**Background**

Hospital pharmacies, blood services and research laboratories keep vaccines, enzymes and drugs at -20 to -30 °C. They need an upright, single-door biomedical freezer that stands in a row of equipment and can be locked. We expect to sell 3,000 a year.

**Goals**
- Hold at least 140 cryoboxes of 133 × 133 × 52 mm, stacked at most three high. Each shelf carries 25 kg.
- Hold any set point from -20 to -30 °C in rooms of 5 to 35 °C. The stock is never warmed to remove frost; staff empty the cabinet for that.
- Drain up to 2.5 L of melt water without mopping.
- Keep the door frame dry at 30 °C and 75% humidity.
- Open to at least 110°, with at most 80 N. The open door withstands a 125 N pull on its handle against its stop.
- Show the temperature, and raise local and remote alarms, also in a power cut.

**Constraints**
- Bay 740 mm wide, open at the front; at most 900 mm from wall to front; doorways 2,000 mm high. Staff move it without lifting gear.
- Empty mass at most 140 kg.
- 115 V, 60 Hz, NEMA 5-15 outlet, at most 350 W.
- Refrigerant with a global warming potential below 150. Electrical safety to IEC 61010-1.
- Two wall straps, 30 mm wide, each pulling up to 200 N.
- A bundle of probe leads 25 mm across must reach the chamber.
- A key lock, and a customer's padlock with a 6 mm shackle.
- A chart recorder can be added later at the front: face 200 × 213 mm, body 170 × 185 mm.
- The building alarm takes a 24 V contact.
- Wiped with neutral detergent or 70% ethanol.
- Factory cost at most USD 1,500.

The designer's answer:

**How many boxes, how many shelves**

Three boxes side by side take 399 mm, so a shelf of 447 × 510 mm holds nine, and 27 when they are stacked three high. Five shelves would hold 135, too few; six hold 162. At a pitch of 200 mm about 188 mm stays free between shelves, against 156 mm of boxes. The chamber becomes 472 × 614 × 1,262 mm, about 366 L above its floor tray.

Each shelf is a welded wire grid on an 8 mm frame. At 25 kg, each cross bar puts about 45 N on a side of the frame. That gives 7.2 N m some 165 mm from the rear, or about 140 MPa in S355 wire. Folded stainless clips in slotted rails carry the shelf at four points.

**Cold walls, because the stock may not be warmed**

A finned coil with a fan would cool faster, but needs regular heating to clear its frost. Instead, 8 mm copper tube, 16.5 m long with its riser, is taped round the outside of the liner in ten rows, 135 mm apart. The liner is 0.8 mm steel, which spreads the cold between the rows far better than plastic. The cost aim makes it powder-coated steel, not stainless. Frost is removed by hand.

The tube is fed at the top. From its lowest row a riser leads up to the accumulator, so liquid stays low when the compressor stops. Our bender takes 6 m, so two brazed couplings join three lengths, bowed 6 mm off the liner there.

**Seventy millimetres of foam**

The side and back walls hold 70 mm of polyurethane. With a mean area of 4 m² and 0.022 W/m K, a difference of 65 K leaks 0.022 × 4 × 65 / 0.07 = 82 W, before edges and gasket. Walls of 50 mm would leak about 30 W more, day and night. Walls of 100 mm would save about 20 W, but make the cabinet 728 mm wide over its knob and drain, leaving 12 mm in the bay.

**The machine room goes underneath**

A compressor behind the chamber would add its 161 mm to a 770 mm cabinet and pass the 900 mm limit. Below the chamber it shares a room 235 mm high with the condenser, and the whole stays under 1,810 mm.

Propane meets the warming limit. A variable-speed compressor of 250 W leaves room for controls and fan within 350 W. A 140 mm fan draws air through 66 aluminium fins and blows it over the compressor and out at the rear. Sheet baffles beside the condenser keep warm air from returning to the front. The heat leak and the compressor's 250 W make about 330 W. At the fan's free flow of 155 m³/h that warms the air by about 7 K; the fins will reduce that flow.

Before it expands, the warm liquid runs in a 5 mm tube behind the steel front flange, to keep the frame dry without a heater.

**A door that seals, locks and stops**

The door is a 0.8 mm steel pan filled with foam, with moulded end caps and a formed ABS liner. Its magnetic gasket is 11.75 mm high when free and sits in a gap of 10.5 mm, so it is squeezed 1.25 mm. A knob on the cabinet's side turns a steel hook in front of a keeper on the door and draws the door in. The 9 mm holes in knob and keeper take the padlock. A separate key cam rises under the header.

The stop acts at 130°. A sliding stay with an arm of 100 mm would see only 0.76 kN, but it adds moving parts to pay for and to wear. I use a lug under the door that meets the bottom hinge. The handle is 611 mm from the pin and the lug 17 mm, so 125 N becomes 4.5 kN. The bush's steel seat lies 4.5 mm above the hinge plate, which gives 120 MPa in the 12 mm shank. The load on the bush is 4.5 kN over 12 × 5 mm, or 75 MPa. Two M6 screws lead the moment into a 2 mm stiffener in the foam.

**Water, leads and wall straps**

Behind a sill the floor lies 10 mm lower: 472 × 595 × 10 mm holds 2.8 L. From its edges it falls another 6 mm to the drain, about 1 in 80 from the rear, which adds 0.6 L. On a level floor the drain's rim, 1 mm thick, would keep back up to 0.3 L, so it sits in a dish 2 mm deep. Fall and dish take up to 8 mm of the 75 mm of foam under the chamber. A drain and a falling hose lead to a plugged outlet at the right of the base. A sleeve with a 30 mm bore takes the probe leads through the back. Two brackets of 2 mm steel take the straps.

**Processes for 3,000 a year**

Press dies for large panels would be hard to repay, so most sheet parts are laser cut and folded, with holes clear of the bends. The chamber floor gets its fall from creases between its corners and the drain, which stretch the sheet by less than 1%; a small round tool presses the dish. The side panels have one section over their full height and are roll formed. The shell is 1 mm steel; 1.5 mm would add about 17 kg and bring the cabinet to the mass limit. Caps, handle, knob and header are injection moulded, with draft and even walls. The header, in front of the electronics, is flame-retardant ABS. The door liner is vacuum formed, so its ribs are shallow, with gentle flanks. Gasket, retainer and thermal breaker are extruded.

**What we buy**

We buy the compressor and its inverter, fan, drier, accumulator, lock cylinder, castors, levelling feet, power supply, battery, switches and fasteners. Four castors rated at 100 kg share 122 kg of cabinet and 150 kg of stock, 68 kg each if evenly loaded.

**Order of assembly**

1. Weld and coat the shell, then fit the warm tube.
2. Weld and coat the liner; braze and leak-test its tubes, and tape them on.
3. Nest the liner in the shell with breaker and drain, close the back, and foam.
4. Fit castors, compressor, condenser and baffles; braze, leak-test, evacuate and charge.
5. Fit thermistor, rails and shelves, then bottom hinge and base cover.
6. Foam the door, fit its liner and gasket, and hang it.
7. Fit latch, electrics, header and top cover; test earthing and cooling.

**Check against the brief**

*Storage.* Boxes: met, 162. Shelf load: the frame sees 140 MPa under an even load, which S355 stands; clips, rail screws and uneven loads are to be tested. Temperature range: to be tested. No warming of the stock: met, there is no defrost heater. Melt water: met with the cabinet level; the tray holds 3.4 L, its floor falls to the drain, and the drain's rim lies 1 mm below the floor round it, so less than 1 mL stands in the dish. Dry frame: to be tested.

*Door.* Opening angle: met, 130°, if the cabinet stands in the middle of the bay with its door level with the front; pushed right back in a bay 900 mm deep, the door meets the bay's side at about 110°. Opening force: estimated at 55 N, to be tested. Air that cools after a closure may suck the door shut: 70 Pa more would use up the 25 N left, so a vent valve, not in the model yet, must be sized. Pull at the stop: if the lug bears only at its inner edge, 12.3 mm from the pin, the shank sees 165 MPa, under the 205 MPa yield of 304 steel. The hinge plate and the welds are still to be worked out. The short lug makes the stresses high for a door, so it is to be tested. Key lock and padlock: met, with a cam lock and 9 mm holes for the 6 mm shackle.

*Alarms.* The display and remote terminals rated 30 V, 2 A are provided. The local alarm, the contact behind the terminals and their operation on the battery depend on the control board's circuit, which isn't worked out here, and are to be tested; no sounder or alarm lamp is drawn yet, and both must be added. The keys work through a closed film, so their feel needs a test too.

*Size and mass.* Width: met, 668 mm from knob to drain plug. Depth: met, 811 mm from the knob's fin to the rear sensor box. Height: met, 1,806 mm over the screw heads. Mass: specified at 122 kg, to be weighed; it depends on foam of 40 kg/m³. Moving without lifting gear: met when empty, with about 61 kg on a castor, of 100, if an uneven floor leaves only two diagonal ones to bear; with stock it could be 136 kg, so the cabinet must be emptied before it is moved.

*Supply and safety.* Outlet: met, with a 5-15P cord set. Power: rated 300 W, to be tested. Refrigerant: met with propane, whose warming potential is about 3; the charge, estimated at 110 g, is to be confirmed. IEC 61010-1: to be tested, once the electrics beside the compressor are assessed for igniting leaked propane.

*Other interfaces.* Probe leads: met, 30 mm bore, though the foam plug and the rubber caps must be cut to let them through. Recorder: met for a body in the middle of its face, which starts (213 - 185) / 2 = 14 mm below the top of the face. The opening of 203 × 217 mm in the cover and 176 × 203 mm behind it needs a body that starts at least 13 mm below; with 198 mm behind, it would need 18 mm. The buyer must still say where the body sits and how deep it is. Wall straps: to be tested, since each bracket's lower screw holds only in the 1 mm back panel. Cleaning agents: to be tested on paint and ABS.

*Cost.* Not costed; parts and labour must be priced against USD 1,500 before release. Painted steel, folded sheet and bought standard parts serve it.

One production risk remains: the longest evaporator length is 5.98 m, which leaves 20 mm on the bender.

design.py (build123d, millimetres) builds the pieces and their assembly, and ends with product, the parts list, where each made piece names the folder of its shop programs. Its other words: bodies: what moves as one, the first standing still; joins: how the copies of a body hold; joints: a tree, each at 0 in the pose drawn; after: joints that move first; holds_by: the pair that keeps a setting, or hand, or load; loose: taken away before the rest moves; stops: copies that meet at the end of a range; cables: drawn only; order: each copy with the way it comes from, and how far; show: about six seconds of the product at work; comes_out: pulls right out; in_place: wound, tied or threaded where it sits; carries: the load of its use; yearly: how many are made in a year; spec: the ratings, loads, sizes and flows of such a product. Part 1 of 4:

FILE: design.py
"""Upright -30 C biomedical freezer, 369 L. The cabinet's front face is y = 0, its middle x = 0."""
import math

from build123d import *


UP, DOWN, FRONT, BACK, LEFT, RIGHT = (0, 0, 1), (0, 0, -1), (0, -1, 0), (0, 1, 0), (-1, 0, 0), (1, 0, 0)
LOW, HIGH = (Align.CENTER, Align.CENTER, Align.MIN), (Align.CENTER, Align.CENTER, Align.MAX)
CUT = Mode.SUBTRACT

# Stock and fits
SHEET, THIN, PLATE, PAN_T, HINGE_T, HINGE_BEND = 1, 0.8, 2, 3, 5, 8  # gauges
WALL, DRAFT = 2.5, 1  # mouldings
SEAM = 0.2  # between flanges that meet edge to edge
PILOT, CLEAR, CLEAR_M5 = 3.2, 4.8, 5.5  # holes for tapping screws 4.2, and for M4 and M5
SMALL_PILOT, SMALL_CLEAR, CLEAR_M6, SINK_M6, CLINCH_M6 = 2.3, 3.4, 6.6, 13.44, 8.7  # for tapping screws 2.9, and for M6 with its countersink and clinch nut
NUT_HOLE = {4: 6, 8: 10.5, 10: 12.5}  # take the collars of weld nuts DIN 929

# Cabinet
HALF, DEPTH, HEIGHT, NOSE = 308, 712, 1802, 58  # door, header and base cover stand NOSE before the cabinet
CORNER = 15  # their upright front corners
REAR = DEPTH - SHEET
SKIRT_Z, PAN_Z, DECK_Z, ROOF_Z = 25, 50, 285, 1704
OPEN_X, REAR_X, LAP = 268, 288, 16  # inner edges of the sides' flanges; spot-welded laps
ROOM_X, ROOM_Y, ROOM_Z = 236, (26, 640), (372, 1634)  # the chamber
FLOOR_Z, SILL_Y = ROOM_Z[0] - 10, 45  # behind its sill the floor is a tray for melt water
STEP = OPEN_X - ROOM_X  # the breaker's width
BREAKER_END, BREAKER_R, BREAKER_LEAN = STEP + 2, 18, 9  # its lengths end at moulded corners, where the step is round
OPEN_Z = (ROOM_Z[0] - STEP, ROOM_Z[1] + STEP)
PORT, PORT_D, PORT_WALL, PORT_FLANGE, PORT_RIM, PORT_DRAFT, STUFFING = (-181, 834), 30, 2, 24, 2, 0.35, 44  # the bore opens by PORT_DRAFT a side toward both mouths
PORT_R = PORT_D / 2 + PORT_DRAFT + PORT_WALL  # the sleeve's outside at the liner
FILL, FILL_D, FILL_RIM = (264, 994), 40, 36  # foaming holes in the back
SENSOR, SENSOR_BOX = (53, 1032), (74, 1040)
SENSOR_PLATE, SENSOR_RISE, SENSOR_WALL, SENSOR_GAP, SENSOR_PITCH = (112, 30, 14), 6, 1.5, 1.5, 90  # the air passes under the rim of the thermistor's cover
PROBE_D, PROBE_L, PROBE_X, PROBE_OFF = 4, 22, -13, 2.4  # the thermistor lies behind that cover, clear of the wall
CONNECTOR, CONNECTOR_CUT = (SENSOR[0], 1066), (12, 8)  # its plug, under the sensor box
LEAD, LEAD_D = (SENSOR[0], 662), 8  # the harness rises to the roof here
DUCT, DUCT_D = (290, 688), 20  # wiring duct from the roof to the machine room, in the shell's warm corner
DRAIN, DRAIN_D, DRAIN_END, DRAIN_DRAFT, DRAIN_RIM, ELBOW_Z = (0, 130), 12.5, 277, 1.5, 12, 269
FALL, FALL_EDGE, DISH, DISH_R = 6, 8, 2, (13, 18)  # the floor falls to a dish, where the drain's rim lies below it
DRAIN_Z = FLOOR_Z - FALL - DISH
HOSE_OUT, HOSE_D, HOSE_BORE, HOSE_R, SPOUT, PIPE_WALL = (-28, 245), 16, 12, 50, 9, 1.5
NUT_PITCH, NUT_T = 30, 5  # tapped plates behind hinges and latch

# Compressor, and the tubes behind the rear guard
COMPRESSOR, SHELL_L, SHELL_W, SHELL_Z, SHELL_SEAM = Vector(10, 540, PAN_Z), 200, 156, (16, 178), 100
MOUNT_PITCH, MOUNT_HOLE, MOUNT_H, MOUNT_FOOT, MOUNT_D = (203, 122), 19, 26, 3, 11  # its feet float on rubber grommets round steel sleeves
SUCTION, DISCHARGE, SOCKET = Vector(30, 100, 96), Vector(-115, 30, 68), 10  # the mouths of its stubs, about its own origin
LINE_D, LINE_R, SHOCK_X, SHOCK_Y, SHOCK_Z = 6.5, 15, -160, 630, 76  # discharge and liquid line; the first has a loop that takes up the shaking
COIL, COIL_R, COIL_TURNS, COIL_PITCH = (165, 104), 32, 4, 3  # the capillary's spare length
DRIER, DRIER_D, DRIER_L = Vector(85, 678, PAN_Z + 9.4), 16, 90

# Condenser and fan
CONDENSER, PASSES, PASS_PITCH, HAIRPIN_L, RETURN_L = Vector(116, 209, 167), 8, 28, 214, 14
FINS, FIN_PITCH, FIN_T, FIN_W, FIN_H = 66, 3, 0.2, 32, PASSES * PASS_PITCH
PASS_Z = [PASS_PITCH * (k - (PASSES - 1) / 2) for k in range(PASSES)]
SHROUD_W, SHROUD_Y = 198, (CONDENSER.Y - FIN_W / 2, 270)
MOUTH_X = CONDENSER.X - SHROUD_W / 2 - 9  # the hairpins' open ends
FAN_S, FAN_T, FAN_P, FAN_HOLE, FAN_FL, FAN_BORE = 140, 25, 124.5, 4.3, 4.2, 135  # its side, depth, screw pitch and hole, flange and duct
FAN_HUB, FAN_BLADES, FAN_ARMS, FAN_ARM, FAN_WIRE, FAN_GUARD = 44, 7, 4, 3.6, 1.5, 1.6

# The rest of the cooling circuit
EVAP_D, EVAP_R, EVAP_TOP, EVAP_PITCH, EVAP_ROWS, EVAP_FRONT = 8, 20, 1600, 135, 10, 70
FEED_X, RISER_X, POT_Z, POT_D, POT_L = 150, 110, 1050, 28, 150  # the evaporator's inlet, and the accumulator on its riser
EVAP_Y, SPLICE_ROWS, SPLICE_OFF, SPLICE_STOP = ROOM_Y[1] + THIN + EVAP_D / 2, (3, 6), 6, 1  # its couplings stand SPLICE_OFF clear of the liner
LOOP_D, LOOP_R, LOOP_OFF, TUBE_WALL = 5, 15, 15, 0.7
CAP_D, CAP_WALL, CAP_R, CAP_X, CAP_IN = 2, 0.65, 8, 232, 12  # the capillary's tips stand CAP_IN past their brazed sockets
TAIL_Y, NOTCH_X, SUCTION_X, RETURN_X = 668, (158, 264), 187, 215  # where the tubes pass the deck
LOOP_START = Vector(167, 628, 262)
LINER_R = EVAP_R - EVAP_D / 2 - THIN  # the evaporator lies on the liner round its corners
INVERTER = (262, 315, PAN_Z)

# Shelves
SHELF_W, SHELF_D, SHELF_Y, SHELF_Z, SHELF_PITCH, SHELVES = 447, 510, 376, 405, 200, 6
FRAME_D, FRAME_R, BAR_PITCH, WIRE_D, WIRE_PITCH, WIRES = 8, 14, 170, 3.5, 25, 17
SET_DOWN = 0.04  # crossed wires sink into each other at a weld
RAIL_L, RAIL_W, RAIL_H, RAIL_Z, RAIL_Y, RAIL_X = 500, 18, 5, (378, 928), 145, 134
SLOT_W, SLOT_H, SLOT_PITCH, SLOT_FIRST, RAIL_HOLES = 8, 6, 12.5, 16, (116, 241, 366, 491)
CLIP_T, CLIP_W, REAR_CLIP_W, CLIP_REACH, CLIP_NOSE = 1.2, 14, 25, 26, 5.6
CLIP_TONGUE, CLIP_SEAT, CLIP_HOOK, CLIP_LIP = 7.4, -1.5, 3, 5  # the slot's lower edge lies at CLIP_SEAT under the ledge

# Door
DOOR_Z, DOOR_H, DOOR_BACK, CAP_H, SPIGOT, CAP_PLAY = 1000, 1402, -12, 11, 6, 0.5
DOOR_LOW, DOOR_TOP = DOOR_Z - DOOR_H / 2, DOOR_Z + DOOR_H / 2
PANEL_T, PANEL_W, PANEL_H, FOIL_T = 1.5, 549, 1341, 0.5  # the door's liner, and the vapour barrier behind it
PLUG_W, PLUG_H, PLUG_RISE, PLUG_R, PLUG_LEAN, BLEND = 500, 1278, 21, 13, 15, 6
FIELD_W, FIELD_H, FIELD_PITCH, FIELD_SINK, FIELD_R, FIELD_LEAN = 410, 280, 308, 1.8, 9, 77
RIB_L, RIB_W, RIB_SINK, RIB_PITCH = 238, 8, 0.7, 40  # fields and ribs have gentle flanks that the hot sheet follows
FOAM_RISE, FOIL_W, FOIL_H = PLUG_RISE - FIELD_SINK - RIB_SINK - FOIL_T, PLUG_W - 16, PLUG_H - 16
VENT_X, VENT_Y, VENT_PITCH, VENTS, VENT_L, VENT_W = 228, 574, 6.5, 10, 12, 3
GASKET_W, GASKET_H = 560, 1352  # along its middle
MAGNET_W, MAGNET_T, MAGNET_Z = 9, 3, 7.4
RETAINER_T, RETAINER_OUT, RAIL_FIXINGS, STILE_FIXINGS = 1.5, 17, (-230, 0, 230), (-620, -310, 0, 310, 620)  # the frame that holds liner and gasket, and its screws
HINGE, HINGE_R, HINGE_X, HINGE_FOOT, HINGE_SET = (288, -36), 11.5, (256, 305.5), 220, 1  # slots set the door by HINGE_SET each way
PIN_D, PIN_L, COLLAR, BUSH_D, BUSH_T = 12, 12, 1, 14, 1
SWING, LUG_R, LUG_AT, LUG_ARC, LUG_T = 130, (12.3, 21.5), -70, 65, 6  # a solid lug under the door meets the bottom hinge at full swing
HINGE_Z = DOOR_LOW - HINGE_T - BUSH_T - COLLAR
HANDLE, HANDLE_L, HANDLE_OUT, HANDLE_FOOT = (-42, 1314), 200, 25, 26
LOCK, LOCK_D, LOCK_FLAT, LOCK_L, CAM_L, CAM_W, CAM_T = (-195, 1660), 16, 13, 30, 49, 18, 3  # barrel and cam
CAM_Y = -NOSE + LOCK_L + 0.2

# Latch: turns about x on the cabinet's left side
PIVOT, KNOB, KNOB_R, KNOB_FLAT, KNOB_OUT, KNOB_GAP, KNOB_RIM = (32, 1087), (-3, 1105), 55, 23, 40, 6.5, 16
LATCH_T, WASHER_T, HOOK_T, WAVE_GAP, SLEEVE_D, SLEEVE_RIM, WELL_T, LATCH_TURN = 3, 1.6, 4, 3, 8, 2.4, 2.5, 90  # inside of the latch
KEEPER, KEEPER_OUT, PADLOCK, PADLOCK_D = (-46, 1093), 20.5, (-321.5, 1074), 9  # takes the bow of a 40 mm padlock, shackle 6
DISC_D, DISC_T, KNOB_HOLES = 2 * KNOB_FLAT - 2, 0.5, ((14.5, 0), (-6, 14))
KNOB_CUT, HOUSING_R, HOUSING_T, HOUSING_FLAT, HOUSING_SCREW_X = 15, 51.5, 2, -41, -24  # the knob's lower half has no rim, and shows the housing behind it
STOP_HEAD, STOP_PLAY = 8.6, 0.6  # the stop screw's head, and its play to each side of the hook's slot
HOOK_X = -HALF - LATCH_T - WASHER_T - HOOK_T

# Header and electrics
HEADER_Z, FILM_Z, FILM_W, FILM_H, FILM_R, FILM_T = 1711, 1753.5, 189, 69, 9, 0.3
KEY_X, KEY_Z, KEY_D, KEY_RISE, KEY_TRAVEL = (-69, -46, -23, 23, 46, 69), 1738, 18, 0.4, 0.25  # the keys are embossed in the film
LAMP, LAMP_D, DISPLAY = (-46, 1769), 4, (57.5, 1769)
WINDOW, FILM_WINDOW, PANE, LAMP_PANE, PANE_T = (42, 23), (37, 17), (41.6, 22.6), 10, 1
BOARD_Y, BOARD_W, BOARD_H, BOARD_T, SWITCH_H = -48, 186, 68, 1.6, 10
BOARD_HOLES = [(-87, -28), (87, -28), (-87, 28), (87, 28), (0, -15)]
PLUGS = {"supply": (-82, 15, 3.96), "battery": (-82, 3, 2.5), "probe": (-34, 26, 2), "inverter": (-22, 26, 2.5), "alarm": (-8, 26, 2.5)}  # pin 1 and the pitch of each
PIN_PITCH = 2.5
BRACKET_X, BOSS_Y = (-257, 233), -41.5
RECESS_X, RECESS_Z, RECESS_Y = (-91, 178), (1723, 1781), 692
CORD, SWITCH, ALARM, SUPPLY, FUSE, EARTH = (-66, 1752), (18, 1750), (60, 1752), (125, 1752), (-20, 1733), (-20, 1768)
BATTERY, ROOF_EARTH = (-120, 120, ROOF_Z), (200, 630, ROOF_Z)
ALARM_PITCH = 8

# Base
COVER_Z, COVER_TABS, BAY, BAY_W, BAY_H, BAY_GAP = 36, (-170, 170), (-142, 155), 200, 214, 1.5
GRILLE, GRILLE_PITCH, GRILLE_SLOT = (133, 71), (40, 10.5), (33, 6)
STAY_X, GUARD_D, GUARD_WIRE, GUARD_PITCH, GUARD_L, EYE_R = (261, 300), 3, 2, 12.5, 230, 4
CASTORS = [(s * 274, y) for y in (80, 665) for s in (-1, 1)]
FEET = [(-286, 20), (286, 20)]
CASTOR_R, TRAIL, FOOT_NECK, FOOT_TOP = 18, 8, 18, 78


def seats(way, points):
    """Places whose z axis points that way: where screw heads and bought parts sit."""
    return [Plane(p, z_dir=way).location for p in points]


def facing(way, x, y, z):
    """A place on an upright face, with its own z out of that face and its own y up."""
    return Plane((x, y, z), x_dir=Vector(UP).cross(Vector(way)), z_dir=way).location


def pair(middle, pitch=NUT_PITCH):
    return middle - pitch / 2, middle + pitch / 2


def frame(place, across, turn):
    """The places of two opposite bars of a mitred frame."""
    return [place * Rot(0, 0, turn + a) * Pos(0, across / 2) for a in (0, 180)]


def polar(r, angle):
    return r * math.cos(math.radians(angle)), r * math.sin(math.radians(angle))


# Where the screws sit
WALL_BRACKETS = [facing(BACK, x, DEPTH, 1660) for x in (-280, 280)]
BRACKET_SCREWS = [p * Pos(0, v, PLATE) for p in WALL_BRACKETS for v in (-35, 35)]
BACK_SCREWS = seats(BACK, [(x, DEPTH, 340 + 181 * k) for x in (-298, 298) for k in range(8)]
                    + [(x, DEPTH, 1695) for x in (-258, -215, -72, 72, 215, 258)] + [(x, DEPTH, 295) for x in (-275, -252, -175, 0, 175, 252, 275)])
STAY_SCREWS = seats(BACK, [(x, DEPTH, 265) for x in (-294, 294)])
STAY_BOLTS = seats(BACK, [(x, DEPTH, 35) for x in (-277, 277)])
GUARD_SCREWS = seats(BACK, [(x, DEPTH + GUARD_D, z) for x, z in ((-198, 295), (198, 295), (-148, 36), (148, 36))])
BOX_SCREWS = seats(BACK, [(x, DEPTH + 2, SENSOR_BOX[1]) for x in pair(SENSOR_BOX[0], 104)])
SENSOR_SCREWS = seats(FRONT, [(x, ROOM_Y[1] - 2, SENSOR[1]) for x in pair(SENSOR[0], SENSOR_PITCH)])
RAIL_LINES = [(RIGHT, -ROOM_X, RAIL_Y), (LEFT, ROOM_X, RAIL_Y), (FRONT, -RAIL_X, ROOM_Y[1]), (FRONT, RAIL_X, ROOM_Y[1])]
RAILS = [facing(*line, z) for line in RAIL_LINES for z in RAIL_Z]
RAIL_SCREWS = [p * Pos(0, v, RAIL_H) for p in RAILS for v in RAIL_HOLES]
SIDE_CLIPS, REAR_CLIPS = ([facing(*line, SHELF_Z + k * SHELF_PITCH) * Pos(0, 0, RAIL_H) for k in range(SHELVES) for line in lines] for lines in (RAIL_LINES[:2], RAIL_LINES[2:]))
LOW_HINGE_SCREWS = [facing(FRONT, 280, -HINGE_T, z) for z in pair(247)]
TOP_HINGE_SCREWS = [Pos(HINGE[0], y, ROOF_Z + HINGE_T) for y in pair(40)]
LATCH_HOLES = seats(LEFT, [(-HALF, PIVOT[0], PIVOT[1] + v) for v in (0, NUT_PITCH)])
KNOB_SCREWS = seats(LEFT, [(HOOK_X - HOUSING_T - WELL_T, KNOB[0] - u, KNOB[1] + v) for u, v in KNOB_HOLES])
KEEPER_SCREWS = seats(LEFT, [(-HALF - PLATE, -27, KEEPER[1] - v) for v in (8, 22)])
HANDLE_SCREWS = seats(LEFT, [(-HALF - 2.85, HANDLE[0] + 19, HANDLE[1] + v) for v in (-82, 0, 82)])
STOP_SCREWS = seats(DOWN, [(x, -28, DOOR_LOW - HINGE_T) for x in (202, 262)])
STRIKE_SCREWS = seats(UP, [(x, 20, ROOF_Z + PLATE) for x in pair(LOCK[0] + 13, 36)])
COVER_SCREWS = seats(FRONT, [(x, -SHEET, 292) for x in (-160, 160)])
TAB_SCREWS = seats(FRONT, [(x, -SHEET, 29) for x in COVER_TABS])
BLANK_SCREW = seats(FRONT, [(-285, 0, 305)])
BAFFLE_SCREWS = seats(UP, [(x, SHROUD_Y[0] - 12, PAN_Z + SHEET) for x in (-250, -50, 230, 262)])
SHROUD_SCREWS = seats(UP, [(x, SHROUD_Y[1] + 14, PAN_Z + SHEET) for x in pair(CONDENSER.X, SHROUD_W - 26)])
FAN_AT = facing(BACK, CONDENSER.X, SHROUD_Y[1], CONDENSER.Z)
FAN_OUTLET = facing(FRONT, CONDENSER.X, SHROUD_Y[1] + FAN_T, CONDENSER.Z)  # it draws through the fins, and blows over the compressor
FAN_STUDS = [FAN_AT * Pos(u, v) for u in pair(0, FAN_P) for v in pair(0, FAN_P)]
DRIER_CLIP = Pos(DRIER.X + 35, DRIER.Y, PAN_Z) * Rot(0, 0, 90)
DRIER_SCREW = DRIER_CLIP * Pos(16, 0, 3)
PAN_TAPS = [p * Pos(0, 0, -SHEET) for p in BAFFLE_SCREWS + TAB_SCREWS + SHROUD_SCREWS] + [DRIER_SCREW * Pos(0, 0, -3)]
BAY_SCREW = seats(FRONT, [(BAY[0], -NOSE, 255)])
FOOT_SCREWS = seats(UP, [(x + 22, y, ROOF_Z + SHEET) for x in BRACKET_X for y in (14, 36)] + [(x, 684, ROOF_Z + SHEET) for x in (-220, 220)])
HEADER_SCREWS = seats(BACK, [(x + 12, BOSS_Y + SHEET, z) for x in BRACKET_X for z in (1732, 1781)])
TOP_SCREWS = seats(UP, [(x - 10, 25, HEIGHT) for x in BRACKET_X] + [(x, 701, HEIGHT) for x in (-230, -75, 75, 230)])
END_SCREWS = seats(BACK, [(x, DEPTH, z) for x in (-293, 293) for z in (1728, 1778)])
RECESS_SCREWS = seats(BACK, [(x, DEPTH, z) for x in (-60, 147) for z in (1713, 1791)])
SUPPLY_SCREWS = seats(BACK, [(x, RECESS_Y, z) for x in pair(SUPPLY[0], 40) for z in pair(SUPPLY[1], 40)]
                      + [(x, RECESS_Y, FUSE[1]) for x in pair(FUSE[0])])
ALARM_SCREWS = seats(BACK, [(x, RECESS_Y + 3, ALARM[1]) for x in pair(ALARM[0], 50)])
BATTERY_SCREWS = seats(UP, [(x, BATTERY[1], ROOF_Z + 2) for x in pair(BATTERY[0], 80)])
INVERTER_SCREWS = seats(UP, [(INVERTER[0], y, PAN_Z + 2) for y in pair(INVERTER[1], 180)])
FOOT_HOLES = [Pos(x, y) for x in pair(0, MOUNT_PITCH[0]) for y in pair(0, MOUNT_PITCH[1])]
MOUNTS = [Pos(COMPRESSOR) * p for p in FOOT_HOLES]
BOARD = facing(FRONT, 0, BOARD_Y + BOARD_T, FILM_Z)
DOOR = facing(BACK, 0, DOOR_BACK - PANEL_T, DOOR_Z)  # under the liner's rim
RIM = DOOR * Pos(0, 0, PANEL_T)
RAIL_HOLDS, STILE_HOLDS = ([Pos(u, RETAINER_OUT, RETAINER_T) for u in along] for along in (RAIL_FIXINGS, STILE_FIXINGS))
RETAINER_SCREWS = [p * q for p in frame(RIM, GASKET_H, 0) for q in RAIL_HOLDS] + [p * q for p in frame(RIM, GASKET_W, 90) for q in STILE_HOLDS]


def run(section, axis, start, end, mode=Mode.ADD):
    """Extrudes a section, drawn in the two other coordinates, along x, y or z."""
    way = Vector(*(float(axis == k) for k in "xyz"))
    plane = {"x": Plane.YZ, "y": Plane.XZ, "z": Plane.XY}[axis]
    extrude(Pos(way * start) * (plane * section), amount=end - start, dir=way, mode=mode)


def shape(*corners):
    """A polygon; a corner's third number is its radius."""
    face = Face(Wire.make_polygon([c[:2] for c in corners]))
    for x, y, r in (c for c in corners if len(c) == 3):
        face = face.fillet_2d(r, [face.vertices().sort_by_distance((x, y, 0))[0]])
    return face


def oblong(x0, x1, y0, y1, *r):
    return shape((x0, y0, *r), (x1, y0, *r), (x1, y1, *r), (x0, y1, *r))


def fold(t, *line):
    """The section of a bent sheet, whose metal lies left of the line (right, if t < 0). A corner's third number is its inside radius, else t."""
    near = [Vector(*c[:2]) for c in line]
    n = [(b - a).normalized().rotate(Axis.Z, 90) for a, b in zip(near, near[1:])]
    far = [p + (a + b) * (t / (1 + a.dot(b))) for p, a, b in zip(near, n[:1] + n, n + n[-1:])]
    near, far = [(p.X, p.Y) for p in near], [(p.X, p.Y) for p in far]
    for k in range(1, len(line) - 1):
        r, outside = (*line[k], abs(t))[2], n[k - 1].cross(n[k]).Z * t > 0
        near[k] += (r + abs(t) * outside,)
        far[k] += (r + abs(t) * (not outside),)
    return shape(*near, *far[::-1])


def holes(d, *groups, depth=6):
    with Locations(*[p for group in groups for p in group]):
        Hole(d / 2, depth)


def tube(points, radius, d, wall=0, square=False):
    with BuildPart() as pipe:
        with BuildLine() as path:
            FilletPolyline(*points, radius=radius)
        with BuildSketch(Plane(points[0], z_dir=Vector(points[1]) - Vector(points[0]))):
            Rectangle(d, d) if square else Circle(d / 2)
            if wall:
                Circle(d / 2 - wall, mode=CUT)
        sweep(path=path.line)
    return pipe.part


def rod(d, length, bore=0):
    with BuildPart() as piece:
        Cylinder(d / 2, length, align=LOW)
        if bore:
            Hole(bore / 2)
    return piece.part


def turned(*profile):
    """Revolves an outline in (r, z)."""
    with BuildPart() as piece:
        with BuildSketch(Plane.XZ):
            add(shape(*profile))
        revolve(axis=Axis.Z)
    return piece.part


# ---------------------------------------------------------------- Cabinet
def side(hand):
    with BuildPart() as panel:
        run(fold(hand * SHEET, *[(hand * x, y) for x, y in ((OPEN_X, 0), (HALF, 0), (HALF, REAR), (REAR_X, REAR))]), "z", SKIRT_Z, ROOF_Z)
        holes(PILOT, BACK_SCREWS, STAY_SCREWS, BLANK_SCREW, [facing(BACK, hand * 295, DEPTH, 100)])
        holes(CLEAR_M5, LOW_HINGE_SCREWS, LATCH_HOLES, depth=8)
    return panel.part


def make_left_side():
    return side(-1)


def make_right_side():
    return side(1)


def tray(t, level, sides, front, rear):
    """A floor at z = level between the side panels; its flanges end at the three other heights."""
    x, signed = HALF - SHEET, math.copysign(t, sides - level)
    run(fold(signed, (-x, sides), (-x, level), (x, level), (x, sides)), "y", 2 * t, REAR - 2 * t)
    run(fold(signed, (0, front), (0, level), (LAP, level)), "x", SEAM - OPEN_X, OPEN_X - SEAM)
    run(fold(signed, (REAR - LAP, level), (REAR, level), (REAR, rear)), "x", SEAM - REAR_X, REAR_X - SEAM)


def make_roof():
    with BuildPart() as roof:
        tray(SHEET, ROOF_Z, ROOF_Z - LAP, OPEN_Z[1], ROOF_Z - 18)
        holes(PILOT, BACK_SCREWS, BRACKET_SCREWS, STRIKE_SCREWS, FOOT_SCREWS, BATTERY_SCREWS)
        holes(CLEAR_M5, TOP_HINGE_SCREWS, depth=8)
        holes(DUCT_D + SEAM, [Pos(*DUCT, ROOF_Z)])
        holes(LEAD_D, [Pos(*LEAD, ROOF_Z)])
        holes(4, [Pos(ROOF_EARTH)])
    return roof.part


def make_deck():
    with BuildPart() as deck:
        tray(SHEET, DECK_Z, DECK_Z + LAP, OPEN_Z[0], DECK_Z + 20)
        run(oblong(*NOTCH_X, TAIL_Y - 4.5, DEPTH + 8, 4), "z", DECK_Z, OPEN_Z[0], CUT)  # the tubes slide in here
        holes(PILOT, BACK_SCREWS, COVER_SCREWS)
        holes(CLEAR, GUARD_SCREWS)
        holes(DUCT_D + SEAM, [Pos(*DUCT, DECK_Z)])
        holes(DRAIN_D + 2 * SEAM, [Pos(*DRAIN, DECK_Z)])
    return deck.part


def make_notch_plate():  # shuts the deck's notch round the tubes, bedded in sealant
    level = DECK_Z + SHEET
    with BuildPart() as plate:
        run(fold(SHEET, (REAR - 8, level), (REAR, level), (REAR, DECK_Z + 20)), "x", NOTCH_X[0] + SEAM, NOTCH_X[1] - SEAM)
        run(oblong(NOTCH_X[0] - 8, NOTCH_X[1] + 8, TAIL_Y - 10, REAR - 4, 2), "z", level, level + SHEET)
        with BuildSketch(Plane.XY.offset(level)):
            for x, d in ((LOOP_START.X, LOOP_D), (SUCTION_X, EVAP_D), (RETURN_X, LOOP_D), (CAP_X, CAP_D)):
                SlotCenterPoint((x, TAIL_Y - 10), (x, TAIL_Y), d + 0.8)
        extrude(amount=SHEET, mode=CUT)
        holes(PILOT, BACK_SCREWS)
        holes(CLEAR, GUARD_SCREWS)
    return plate.part


def make_base_pan():
    with BuildPart() as pan:
        tray(PAN_T, PAN_Z, SKIRT_Z, SKIRT_Z, SKIRT_Z)
        holes(NUT_HOLE[10], [Pos(*p, PAN_Z) for p in CASTORS + FEET])
        holes(NUT_HOLE[8], MOUNTS, STAY_BOLTS)
        holes(NUT_HOLE[4], GUARD_SCREWS, INVERTER_SCREWS, depth=8)
        holes(4, PAN_TAPS, depth=8)
        holes(PILOT, [facing(BACK, 0, REAR, 33)], depth=8)
        for x in (-24, 24):
            run(oblong(*pair(x, 16), 31, 37, 1), "y", REAR - PAN_T, REAR, CUT)
    return pan.part


def make_nut_plate():
    with BuildPart() as plate:
        run(oblong(-12, 12, -26, 26, 4), "z", 0, NUT_T)
        holes(5, [Pos(0, v) for v in pair(0)])
    return plate.part


def make_hinge_angle():  # leads the door's weight and the blow on its stop into side and deck
    with BuildPart() as angle:
        run(fold(-NUT_T, (SHEET, HINGE_FOOT), (SHEET, DECK_Z, HINGE_BEND), (45, DECK_Z)), "x", 245, HINGE_X[1])
        holes(5, LOW_HINGE_SCREWS, depth=12)
    return angle.part


def make_back_panel():
    with BuildPart() as back:
        run(oblong(-HALF + 2, HALF - 2, DECK_Z, ROOF_Z - SEAM, 2), "y", REAR, DEPTH)
        holes(CLEAR, BACK_SCREWS, BRACKET_SCREWS[1::2])
        holes(PILOT, BRACKET_SCREWS[::2], GUARD_SCREWS, BOX_SCREWS)
        holes(2 * (PORT_R + 2 * PORT_DRAFT + SHEET) + SEAM, [facing(BACK, PORT[0], DEPTH, PORT[1])])
        holes(DUCT_D + SEAM / 2, [facing(BACK, SENSOR[0], DEPTH, SENSOR[1])])
        run(Pos(*CONNECTOR) * oblong(*pair(0, CONNECTOR_CUT[0]), *pair(0, CONNECTOR_CUT[1])), "y", REAR, DEPTH, CUT)
        holes(FILL_D, [facing(BACK, s * FILL[0], DEPTH, FILL[1]) for s in (-1, 1)])
    return back.part


def make_liner_wall():
    with BuildPart() as wall:
        run(fold(THIN, (-ROOM_X, ROOM_Y[0]), (-ROOM_X, ROOM_Y[1], LINER_R), (ROOM_X, ROOM_Y[1], LINER_R), (ROOM_X, ROOM_Y[0])), "z", FLOOR_Z - LAP, ROOM_Z[1] + LAP)
        holes(PILOT, RAIL_SCREWS, SENSOR_SCREWS, depth=8)
        holes(2 * (PORT_R + SEAM), [facing(BACK, PORT[0], ROOM_Y[1], PORT[1])])
        holes(DUCT_D + 2 * SEAM, [facing(BACK, SENSOR[0], ROOM_Y[1], SENSOR[1])])
    return wall.part


def chamber(grow, front=ROOM_Y[0]):
    """The chamber's plan, grown at its three walls."""
    x, y, r = ROOM_X + grow, ROOM_Y[1] + grow, LINER_R + grow
    return shape((-x, front), (x, front), (x, y, r), (-x, y, r))


def liner_end(level, way, front):
    t, edge = way * THIN, level + way * LAP
    run(chamber(-2 * THIN, front), "z", level, level + t)
    run(fold(t, (-ROOM_X, edge), (-ROOM_X, level), (ROOM_X, level), (ROOM_X, edge)), "y", front, ROOM_Y[1] - LINER_R)
    run(fold(t, (ROOM_Y[1] - LAP, level), (ROOM_Y[1], level), (ROOM_Y[1], edge)), "x", LINER_R - ROOM_X, ROOM_X - LINER_R)


def floor_fall():
    """The hollow in the chamber's floor: it falls from all sides to the dish round the drain."""
    (x, y), low, flat, edge = DRAIN, FLOOR_Z - FALL, DISH_R[1] + 2, ROOM_X - FALL_EDGE
    with BuildPart() as hollow:
        run(shape((-edge, FLOOR_Z), (x - flat, low), (x + flat, low), (edge, FLOOR_Z)), "y", 0, DEPTH)
        run(shape((SILL_Y + FALL_EDGE, FLOOR_Z), (y - flat, low), (y + flat, low), (ROOM_Y[1] - FALL_EDGE, FLOOR_Z)), "x", -HALF, HALF, Mode.INTERSECT)
        add(Pos(x, y, DRAIN_Z) * Solid.make_cone(*DISH_R, DISH))
    return hollow.part


def make_liner_floor():
    with BuildPart() as floor:
        liner_end(FLOOR_Z, -1, SILL_Y + 3)
        run(fold(-THIN, (ROOM_Y[0], ROOM_Z[0]), (SILL_Y, ROOM_Z[0]), (SILL_Y, FLOOR_Z), (SILL_Y + 2, FLOOR_Z)), "x", SEAM - ROOM_X, ROOM_X - SEAM)
        run(oblong(2 * THIN - ROOM_X, ROOM_X - 2 * THIN, SILL_Y + 2, SILL_Y + 3), "z", FLOOR_Z - THIN, FLOOR_Z)
        add(Pos(0, 0, -THIN) * floor_fall())
        add(floor_fall(), mode=CUT)
        holes(DRAIN_D + 2 * (DRAIN_DRAFT + SEAM), [Pos(*DRAIN, DRAIN_Z)])
    return floor.part


def make_liner_ceiling():
    with BuildPart() as ceiling:
        liner_end(ROOM_Z[1], 1, ROOM_Y[0])
    return ceiling.part


# Sections of the frames, as (outward from the frame's line, depth)
BREAKER = [(9, 1), (-0.2, 1), (-0.2, 0), (-2.2, 0), (-6, 24), (-STEP - 2, 24), (-STEP - 2, 36), (-STEP, 36), (-STEP, 26), (-4.3, 26), (-0.6, 3), (9, 3)]
# The gasket stands 11.75 high in a gap of 10.5. Its bellows takes the squeeze, but it is drawn free, with foot and head sunk in what they press on
GASKET_HALF = [(0.6, -5), (2.2, -1.9), (2.2, -1.5), (1.5, -1.5), (1.5, -0.6), (12, -0.6), (12, 1.4), (9.4, 1.4), (9.4, 1.9), (12, 4.8), (12, 5.6), (5.3, 7), (5.3, 11.15)]  # dart, foot, bellows, head
GASKET_LIP = [(12, 0.4), (14, 2.6), (21.2, 2.6), (21.2, -2), (22, -2), (22, 3.3), (13.7, 3.3)]  # laps over the retainer and its screws, and seals on the door
BELLOWS_HALF, MAGNET_HALF = [(8.8, 1.4), (8.8, 2.15), (11.4, 5.1), (4.7, 6.5)], [(MAGNET_W / 2 - 0.1, MAGNET_Z + v) for v in (0, MAGNET_T)]
GASKET, *GASKET_ROOMS = [half + [(-u, v) for u, v in half[::-1]] for half in (GASKET_HALF, BELLOWS_HALF, MAGNET_HALF)]
GASKET[6:6] = GASKET_LIP
RETAINER = [(1.6, 0), (1.6, RETAINER_T), (21, RETAINER_T), (21, 0), (4.5, 0), (4.5, -6.5), (-4.5, -6.5), (-4.5, 0), (-14, 0), (-14, RETAINER_T), (-1.6, RETAINER_T), (-1.6, 0), (-3, 0), (-3, -5), (3, -5), (3, 0)]
LINTEL, LINTEL_L = [(-10, 17), (-10, 24), (-18, 24), (-18, 22), (-12, 22), (-12, 19), (-43, 19), (-43, 24), (-45, 24), (-45, 17)], 510
# The sweeps are baffles against falling cold air, and stand clear of the cabinet
SWEEP_L, SWEEP, SWEEP_ROOM = PLUG_W - 20, [(0, 0), (9, 0), (9, 7), (6, 11), (0, 11)], [(1.2, 1.2), (7.8, 1.2), (7.8, 6.6), (5.4, 9.8), (1.2, 9.8)]


def profile(length, outline, rooms=(), mitred=True):
    """A length of extrusion along x, with y outward and z deep."""
    with BuildPart() as bar:
        run(shape(*outline), "x", -length / 2 - 25 * mitred, length / 2 + 25 * mitred)
        for room in rooms:
            run(shape(*room), "x", -length, length, CUT)
        if mitred:
            run(shape((0, -length / 2), (length, length / 2), (-length, length / 2)), "z", -50, 50, Mode.INTERSECT)
    return bar.part


BREAKER_RAIL_L, BREAKER_STILE_L = 2 * (OPEN_X - BREAKER_END), OPEN_Z[1] - OPEN_Z[0] - 2 * BREAKER_END
BREAKER_CORNERS = [facing(BACK, 0, 0, sum(OPEN_Z) / 2) * Pos(u * OPEN_X, v * (OPEN_Z[1] - OPEN_Z[0]) / 2) * Rot(0, 0, 90 * k) for k, (u, v) in enumerate(((1, 1), (-1, 1), (-1, -1), (1, -1)))]


def make_breaker_rail():
    return profile(BREAKER_RAIL_L, BREAKER, mitred=False)


def make_breaker_stile():
    return profile(BREAKER_STILE_L, BREAKER, mitred=False)


def breaker_step(wall):
    """The room before the breaker's step, grown by a wall, about the corner of the opening."""
    edge, far = BREAKER[3][0] + wall, -3 * STEP
    with BuildPart() as step:
        extrude(oblong(far, edge, far, edge, BREAKER_R + wall), BREAKER[4][1] + wall, dir=UP, taper=BREAKER_LEAN)
        fillet(step.edges().group_by(Axis.Z)[-1], 1 + wall)
    return step.part


def make_breaker_corner():
    (flange, front), (lip, _), (_, back), end = BREAKER[0], BREAKER[1], BREAKER[-1], -BREAKER_END
    with BuildPart() as corner:
        add(breaker_step(2))
        run(oblong(-4 * STEP, flange, -4 * STEP, flange, 5), "z", front, back)
        fillet(corner.faces().filter_by(Plane.XY).sort_by(Axis.Z)[-2].inner_wires()[0].edges(), 1)
        run(oblong(end, lip, end, lip), "z", 0, front)
        add(breaker_step(0), mode=CUT)
        run(oblong(end, flange, end, flange), "z", 0, ROOM_Y[0], Mode.INTERSECT)
    return corner.part


def make_lintel():
    return profile(LINTEL_L, LINTEL, mitred=False)


def evaporator_paths():
    """Fed at the top, down the three walls, and up again to the accumulator, so that its low rows trap the liquid at a stop.
    The bender takes 6 m, so three lengths meet in two couplings, which are brazed and leak-tested on the bench"""
    x, y, z, hand = ROOM_X + THIN + EVAP_D / 2, EVAP_Y, EVAP_TOP, -1
    off = TAIL_Y - y  # its ends leave the wall at 45 degrees
    kink = [(30 + SPLICE_OFF / math.tan(math.radians(15)), y), (30, y + SPLICE_OFF), (SPLICE_STOP / 2, y + SPLICE_OFF)]
    paths = [[(FEED_X, TAIL_Y, z), (FEED_X - 35, TAIL_Y, z), (FEED_X - 35 - off, y, z)]]
    for row in range(1, EVAP_ROWS):
        above, z = z, z - EVAP_PITCH
        paths[-1] += [(hand * x, y, above), (hand * x, EVAP_FRONT, above), (hand * x, EVAP_FRONT, z), (hand * x, y, z)]
        if row in SPLICE_ROWS:
            paths[-1] += [(hand * u, v, z) for u, v in kink]
            paths.append([(-hand * u, v, z) for u, v in kink[::-1]])
        hand = -hand
    paths[-1] += [(RISER_X - 45 - off, y, z), (RISER_X - 45, TAIL_Y, z), (RISER_X, TAIL_Y, z), (RISER_X, TAIL_Y, POT_Z + SOCKET)]
    return paths


def suction_path():
    top, end = EVAP_TOP - 55, COMPRESSOR + SUCTION
    return [(RISER_X, TAIL_Y, POT_Z + POT_L - SOCKET), (RISER_X, TAIL_Y, top), (SUCTION_X, TAIL_Y, top), (SUCTION_X, TAIL_Y, end.Z), (end.X, TAIL_Y, end.Z), (end.X, end.Y - SOCKET, end.Z)]


def discharge_path():
    start, top = COMPRESSOR + DISCHARGE, CONDENSER.Z + PASS_Z[-1]
    return [(start.X + SOCKET, start.Y, start.Z), (SHOCK_X, start.Y, start.Z), (SHOCK_X, start.Y, SHOCK_Z), (SHOCK_X, SHOCK_Y, SHOCK_Z), (SHOCK_X, SHOCK_Y, top),
            (SHOCK_X, CONDENSER.Y, top), (MOUTH_X + SOCKET, CONDENSER.Y, top)]


def liquid_path():
    x, y, low, end = MOUTH_X - 24, 400, CONDENSER.Z + PASS_Z[0], LOOP_START
    return [(MOUTH_X + SOCKET, CONDENSER.Y, low), (x, CONDENSER.Y, low), (x, y, low), (x, y, end.Z), (end.X, y, end.Z), (end.X, end.Y + SOCKET, end.Z)]


def loop_path():
    x, y, low, high, start = OPEN_X + LOOP_OFF, SHEET + LOOP_D / 2, OPEN_Z[0] - LOOP_OFF, OPEN_Z[1] + LOOP_OFF, LOOP_START
    return [tuple(start), (start.X, TAIL_Y, start.Z), (start.X, TAIL_Y, low), (start.X, y, low), (-x, y, low), (-x, y, high),
            (x, y, high), (x, y, low), (RETURN_X, y, low), (RETURN_X, TAIL_Y, low), (RETURN_X, TAIL_Y, DRIER.Z), (RETURN_X, start.Y, DRIER.Z),
            (DRIER.X - 30, start.Y, DRIER.Z), (DRIER.X - 30, DRIER.Y, DRIER.Z), (DRIER.X + SOCKET, DRIER.Y, DRIER.Z)]


def capillary_paths():
    """From the drier to the coil, and from the coil on. It rises soldered to the suction line: the heat exchanger, 1.2 m long."""
    side, back, jog = COIL[0] + COIL_R, DRIER.Y + COIL_TURNS * COIL_PITCH, 200
    x, across = SUCTION_X + (EVAP_D + CAP_D) / 2, DECK_Z + 60
    return ([(DRIER.X + DRIER_L - 13 - CAP_IN, DRIER.Y, DRIER.Z), (side, DRIER.Y, DRIER.Z), (side, DRIER.Y, COIL[1])],
            [(side, back, COIL[1]), (side, back, jog), (CAP_X, back, jog), (CAP_X, TAIL_Y, jog), (CAP_X, TAIL_Y, across), (x, TAIL_Y, across), (x, TAIL_Y, EVAP_TOP), (FEED_X + 4 - CAP_IN, TAIL_Y, EVAP_TOP)])


def make_evaporator_head():
    return tube(evaporator_paths()[0], EVAP_R, EVAP_D, TUBE_WALL)


def make_evaporator_coil():
    return tube(evaporator_paths()[1], EVAP_R, EVAP_D, TUBE_WALL)


def make_evaporator_tail():
    return tube(evaporator_paths()[2], EVAP_R, EVAP_D, TUBE_WALL)


def make_suction_line():
    return tube(suction_path(), EVAP_R, EVAP_D, TUBE_WALL)


def make_frame_loop():
    return tube(loop_path(), LOOP_R, LOOP_D, TUBE_WALL)


def make_capillary():
    low, high = capillary_paths()
    turn = Plane((COIL[0], DRIER.Y, COIL[1]), x_dir=RIGHT, z_dir=BACK) * Edge.make_helix(COIL_PITCH, COIL_PITCH, COIL_R, lefthand=True)
    with BuildPart() as capillary:
        with BuildLine() as path:
            FilletPolyline(*low, radius=CAP_R)
            add([Pos(0, k * COIL_PITCH) * turn for k in range(COIL_TURNS)])
            FilletPolyline(*high, radius=CAP_R)
        with BuildSketch(Plane(low[0], z_dir=RIGHT)):
            Circle(CAP_D / 2)
            Circle(CAP_D / 2 - CAP_WALL, mode=CUT)
        sweep(path=path.wire())
    return capillary.part


def make_discharge_line():
    return tube(discharge_path(), LINE_R, LINE_D, TUBE_WALL)


def make_liquid_line():
    return tube(liquid_path(), LINE_R, LINE_D, TUBE_WALL)


def u_tube(d, leg):
    """Its mouths lie at x = 0, one above the other."""
    r = PASS_PITCH / 2
    with BuildPart() as pipe:
        with BuildLine(Plane.XZ) as path:
            Line((0, -r), (leg, -r))
            ThreePointArc((leg, -r), (leg + r, 0), (leg, r))
            Line((leg, r), (0, r))
        with BuildSketch(Plane((0, 0, -r), z_dir=RIGHT)):
            Circle(d / 2)
            Circle(d / 2 - TUBE_WALL, mode=CUT)
        sweep(path=path.line)
    return pipe.part


def make_condenser_hairpin():
    return u_tube(EVAP_D, HAIRPIN_L)


def make_return_bend():
    return u_tube(LINE_D, RETURN_L)


FINS_L = (FINS - 1) * FIN_PITCH + FIN_T


def make_condenser_fins():
    """Plates stacked along z; their collars and end flanges keep them apart."""
    with BuildPart() as fins:
        with GridLocations(1, FIN_H - FIN_T, 1, 2):
            Box(FIN_W, FIN_T, FINS_L, align=LOW)
        with Locations(*[(0, 0, k * FIN_PITCH) for k in range(FINS)]):
            Box(FIN_W, FIN_H, FIN_T, align=LOW)
        with GridLocations(1, PASS_PITCH, 1, PASSES):
            Cylinder(EVAP_D / 2 + FIN_T, FINS_L, align=LOW)
            Cylinder(EVAP_D / 2, FINS_L, align=LOW, mode=CUT)
    return fins.part


def make_condenser_shroud():  # carries the hairpins in its cheeks and the fan on its back
    (x0, x1), (front, back) = pair(CONDENSER.X, SHROUD_W), SHROUD_Y
    with BuildPart() as shroud:
        run(fold(-SHEET, (x0, front), (x0, back), (x1, back), (x1, front)), "z", PAN_Z + 4, DECK_Z - 1)
        run(fold(SHEET, (back - SHEET, PAN_Z + 10), (back - SHEET, PAN_Z), (back + 24, PAN_Z)), "x", x0 + 5, x1 - 5)
        for x in (x0, x1 - SHEET):
            run(oblong(front, back - 6, PAN_Z, PAN_Z + 10), "x", x, x + SHEET)
        holes(EVAP_D, [facing(RIGHT, CONDENSER.X, CONDENSER.Y, CONDENSER.Z + v) for v in PASS_Z], depth=SHROUD_W)
        holes(FAN_BORE, [FAN_AT])
        holes(4, FAN_STUDS)
        holes(CLEAR, SHROUD_SCREWS, depth=2)
    return shroud.part

def make_cabinet_foam():  # polyurethane, foamed in place
    x = HALF - SHEET
    with BuildPart() as foam:
        run(oblong(1 - x, x - 1, DECK_Z + SHEET, ROOF_Z - SHEET, 3), "y", SHEET, REAR - SHEET)
        chamfer(foam.edges().group_by(Axis.Y)[0] + foam.edges().group_by(Axis.Y)[-1], 1)
        run(oblong(3, REAR - 3, DECK_Z + LAP, ROOF_Z - LAP), "x", -x, x)
        run(oblong(-REAR_X, REAR_X, DECK_Z + 20, ROOF_Z - 18), "y", REAR - 3, REAR)
        run(chamber(THIN), "z", ROOM_Z[0] - THIN, ROOM_Z[1] + THIN, CUT)
        run(chamber(THIN, SILL_Y - THIN), "z", FLOOR_Z - THIN, ROOM_Z[0], CUT)
        add(Pos(0, 0, -THIN) * floor_fall(), mode=CUT)
        for low, high in ((FLOOR_Z - LAP, ROOM_Z[0]), (ROOM_Z[1], ROOM_Z[1] + LAP)):  # the liner's laps
            run(chamber(THIN) - chamber(-2 * THIN), "z", low, high, CUT)
        run(oblong(NOTCH_X[0] - 8, NOTCH_X[1] + 8, TAIL_Y - 10, REAR), "z", DECK_Z, DECK_Z + 2 * SHEET, CUT)
        for grow, deep in ((BREAKER[-1][0], BREAKER[-1][1]), (0, ROOM_Y[0])):  # the breaker
            run(oblong(-OPEN_X - grow, OPEN_X + grow, OPEN_Z[0] - grow, OPEN_Z[1] + grow), "y", 0, deep, CUT)
        for path, r, d in [(p, EVAP_R, EVAP_D) for p in (*evaporator_paths(), suction_path())] + [(loop_path(), LOOP_R, LOOP_D), (capillary_paths()[1], CAP_R, CAP_D)]:
            add(tube(path, r, d + 1, square=True), mode=CUT)  # the tubes under their tape
        add([p * Pos(0, 0, -15) * rod(14, 27) for p in [REDUCER_AT, *COUPLINGS]], mode=CUT)
        add(Pos(RISER_X, TAIL_Y, POT_Z - 1) * rod(POT_D + 1, POT_L + 2), mode=CUT)
        holes(DUCT_D, [Pos(*DUCT, DOOR_Z)], depth=DOOR_H)
        add(DRAIN_AT * Solid.make_cone(DRAIN_D / 2 + DRAIN_DRAFT, DRAIN_D / 2, DRAIN_L), mode=CUT)
        add(PORT_AT * Solid.make_cone(PORT_R + 2 * PORT_DRAFT, PORT_R, PORT_L), mode=CUT)
        holes(DUCT_D, [facing(BACK, SENSOR[0], REAR, SENSOR[1])], depth=80)
        holes(18, [CONNECTOR_AT], depth=14)
        add(tube([CONNECTOR_AT.position, (*LEAD, CONNECTOR[1]), (*LEAD, ROOF_Z)], 15, 5), mode=CUT)  # the foam closes round the harness
        holes(LEAD_D + 3, [Pos(*LEAD, ROOF_Z)], depth=3)
        holes(FILL_D, [facing(BACK, s * FILL[0], REAR, FILL[1]) for s in (-1, 1)])
        add([p * make_nut_plate() for p in NUT_PLATES], mode=CUT)
    return foam.part


NUT_PLATES = [Pos(HINGE[0], 40, ROOF_Z - SHEET - NUT_T), facing(RIGHT, SHEET - HALF, PIVOT[0], PIVOT[1] + NUT_PITCH / 2)]
PORT_L, DUCT_L, DRAIN_L = DEPTH - ROOM_Y[1], ROOF_Z - DECK_Z + 10, DRAIN_Z - DRAIN_END
PORT_AT, DRAIN_AT = facing(FRONT, PORT[0], DEPTH, PORT[1]), Pos(*DRAIN, DRAIN_Z) * Rot(180, 0, 0)
COUPLINGS = [facing(LEFT, 0, EVAP_Y + SPLICE_OFF, EVAP_TOP - row * EVAP_PITCH) for row in SPLICE_ROWS]
REDUCER_AT, CONNECTOR_AT = facing(LEFT, FEED_X, TAIL_Y, EVAP_TOP), facing(BACK, CONNECTOR[0], DEPTH, CONNECTOR[1])


def make_port_sleeve():
    """Its rim lies on the back panel, and its tip stands in the liner's hole."""
    r, root = PORT_D / 2, PORT_R + 2 * PORT_DRAFT
    return turned((r + PORT_DRAFT, -PORT_RIM, 1.5), (PORT_FLANGE, -PORT_RIM), (PORT_FLANGE, 0), (root, 0, 1), (PORT_R, PORT_L), (r + PORT_DRAFT, PORT_L), (r, (PORT_L - PORT_RIM) / 2))


def make_sensor_sleeve():  # the thermistor is drawn out through it
    return rod(DUCT_D, PORT_L, DUCT_D - 2 * PIPE_WALL)


def make_wiring_duct():
    return rod(DUCT_D, DUCT_L, DUCT_D - 2 * PIPE_WALL)


def make_drain_tube():
    """Its rim is bedded in sealant on the chamber's floor."""
    r, bore = DRAIN_D / 2, DRAIN_D / 2 - PIPE_WALL
    return turned((bore + DRAIN_DRAFT, -1), (DRAIN_RIM, -1), (DRAIN_RIM, 0), (r + DRAIN_DRAFT, 0), (r, DRAIN_L), (bore, DRAIN_L))


def make_port_cap():
    r = PORT_D / 2 + PORT_DRAFT - 0.04
    return turned((0, 4.5), (r + 5, 4.5, 1), (r + 5, 0), (r + 0.04, 0), (r + 0.04, -6), (r + 0.22, -7), (r + 0.22, -8), (r - 0.3, -12), (r - 1.1, -12), (r - 1.1, 1.5, 1), (0, 1.5))


def make_drain_plug():
    r = HOSE_BORE / 2
    with BuildPart() as plug:
        with BuildSketch():
            SlotCenterPoint((0, -8), (0, 0), HOSE_D)
            with Locations((0, -16)):
                Circle(4.5, mode=CUT)  # pull ring
        extrude(amount=3)
        add(turned((0, 0), (r + 0.25, 0), (r + 0.25, -9), (r - 0.7, -12), (0, -12)))
        add(turned((0, 0), (3.9, 0), (4.1, -12), (0, -12)), mode=CUT)
    return plug.part


def make_fill_cap():
    r = FILL_D / 2 - 0.1
    return turned((0, -2), (r - 1.7, -2), (r - 1.5, 1.5, 1), (FILL_RIM, 1.5, 0.5), (FILL_RIM, 0), (r, 0), (r - 0.2, -3.5, 1), (0, -3.5))


def hood_room(length, width, rise, r):
    with BuildPart() as room:
        extrude(oblong(-length / 2, length / 2, -width / 2, width / 2, r), rise, dir=UP, taper=3)
        fillet(room.edges().group_by(Axis.Z)[-1], r - 3)
    return room.part


BOX_HOOD, BOX_FLANGE = (86, 92, 29.5, 8), (116, 114, 8)  # the room under the rear box: length, width, rise, corner
BOX_OUTLET, OUTLET_HOOD = Pos(0, -47), (28, 12, 6, 3.5)
JAW = [(0, 2.6), (0, -0.5), (-0.24, -1), (-0.24, -1.3), (0.2, -2.2), (0.9, -2.2), (1, 2.6)]
SENSOR_WELLS = [Pos(u, 0) for u in pair(0, SENSOR_PITCH)]


def sensor_plate(inset):
    length, width, r = SENSOR_PLATE
    with BuildPart() as plate:
        with BuildSketch(Plane.XY.offset(SENSOR_GAP)):
            RectangleRounded(length - 2 * inset, width - 2 * inset, r - inset)
        extrude(amount=SENSOR_RISE - SENSOR_GAP - inset, taper=10)
        fillet(plate.edges().group_by(Axis.Z)[-1], 2.5 - inset)
    return plate.part


def make_sensor_cover():
    top = SENSOR_RISE
    with BuildPart() as cover:
        add(sensor_plate(0))
        add(sensor_plate(SENSOR_WALL), mode=CUT)
        for well in SENSOR_WELLS:  # it stands on these, and the screws' heads lie sunk in them
            add(well * turned((0, 0), (5.7, 0), (6, top - 1), (0, top - 1)))
            add(well * turned((0, 0), (CLEAR / 2, 0), (CLEAR / 2, 2), (4.3, 2), (4.6, top), (0, top)), mode=CUT)
        for x in pair(PROBE_X, 12):  # two pairs of jaws that the thermistor snaps into
            for s in (-1, 1):
                run(shape(*[(s * (PROBE_D / 2 + u), PROBE_OFF + v) for u, v in JAW]), "x", *pair(x, 3))
    return cover.part


def make_sensor_box():
    with BuildPart() as box:
        for place, (length, width, rise, r) in ((Pos(), BOX_HOOD), (BOX_OUTLET, OUTLET_HOOD)):  # the hood, and the outlet for a recorder's lead
            add(place * hood_room(length + 4, width + 4, rise + 2, r + 2))
        run(oblong(*pair(0, BOX_FLANGE[0]), *pair(0, BOX_FLANGE[1]), BOX_FLANGE[2]), "z", 0, 2)
        fillet(box.faces().filter_by(Plane.XY).sort_by(Axis.Z)[1].inner_wires()[0].edges(), 1)
        add([hood_room(*BOX_HOOD), BOX_OUTLET * hood_room(*OUTLET_HOOD)], mode=CUT)
        holes(CLEAR, [Pos(u, 0) for u in pair(0, 104)])
    return box.part


def make_wall_bracket():
    with BuildPart() as bracket:
        run(fold(PLATE, (-44, 0), (-18, 0), (-18, 18), (18, 18), (18, 0), (44, 0)), "x", -14, 14)
        holes(CLEAR, [Pos(0, v) for v in (-35, 35)])
    return bracket.part


# ---------------------------------------------------------------- Shelves
RAIL_SLOTS = [v for k in range(round(RAIL_L / SLOT_PITCH) - 1) if (v := SLOT_FIRST + SLOT_PITCH * k) not in RAIL_HOLES]


def make_shelf_rail():
    x = RAIL_W / 2
    with BuildPart() as rail:
        run(fold(-SHEET, (-x, 0), (-x, RAIL_H), (x, RAIL_H), (x, 0)), "y", 0, RAIL_L)
        with BuildSketch():
            with Locations(*[(0, v) for v in RAIL_SLOTS]):
                RectangleRounded(SLOT_W, SLOT_H, 0.5)
        extrude(amount=RAIL_H, mode=CUT)
        holes(CLEAR, [Pos(0, v) for v in RAIL_HOLES])
    return rail.part


def clip_strip():
    """A ledge on a strut: its hook drops into one slot, and its foot stands in the next. The ledge is y = 0, the rail's face z = 0."""
    back, foot = -SHEET - 0.4 - CLIP_T, CLIP_SEAT - SLOT_PITCH
    run(fold(CLIP_T, (CLIP_SEAT - CLIP_HOOK, back), (0, back), (0, CLIP_REACH), (-CLIP_NOSE, CLIP_REACH), (foot, 3), (foot, -3)), "x", *pair(0, CLIP_W))
    for s in (-1, 1):  # shoulders beside both tongues
        run(shape((1, 1), (foot / 2, 1), (foot / 2, 0), (foot - 1, 0), (foot - 1, -RAIL_H), (1, -RAIL_H)), "x", s * CLIP_TONGUE / 2, s * CLIP_W, CUT)


def make_shelf_clip():
    with BuildPart() as clip:
        clip_strip()
    return clip.part


def make_rear_shelf_clip():
    """Two lips beside the strut keep the shelf from sliding forward."""
    root = CLIP_REACH - 8
    with BuildPart() as clip:
        clip_strip()
        run(oblong(-CLIP_T, 0, 1, root), "x", *pair(0, REAR_CLIP_W))
        for s in (-1, 1):
            run(fold(-CLIP_T, (-CLIP_T, root), (-CLIP_T, CLIP_REACH), (CLIP_LIP, CLIP_REACH)), "x", s * (CLIP_W / 2 + 1.8), s * REAR_CLIP_W / 2)
    return clip.part


def shelf_path():
    x, y = (SHELF_W - FRAME_D) / 2, (SHELF_D - FRAME_D) / 2
    return [(SEAM / 2, y, 0), (x, y, 0), (x, -y, 0), (-x, -y, 0), (-x, y, 0), (-SEAM / 2, y, 0)]


def make_shelf_frame():  # its ends are butt welded across the gap
    return tube(shelf_path(), FRAME_R, FRAME_D)


BAR_L, WIRE_L = SHELF_W - 2 * FRAME_D, SHELF_D - 4


def make_shelf_bar():
    return rod(FRAME_D, BAR_L)
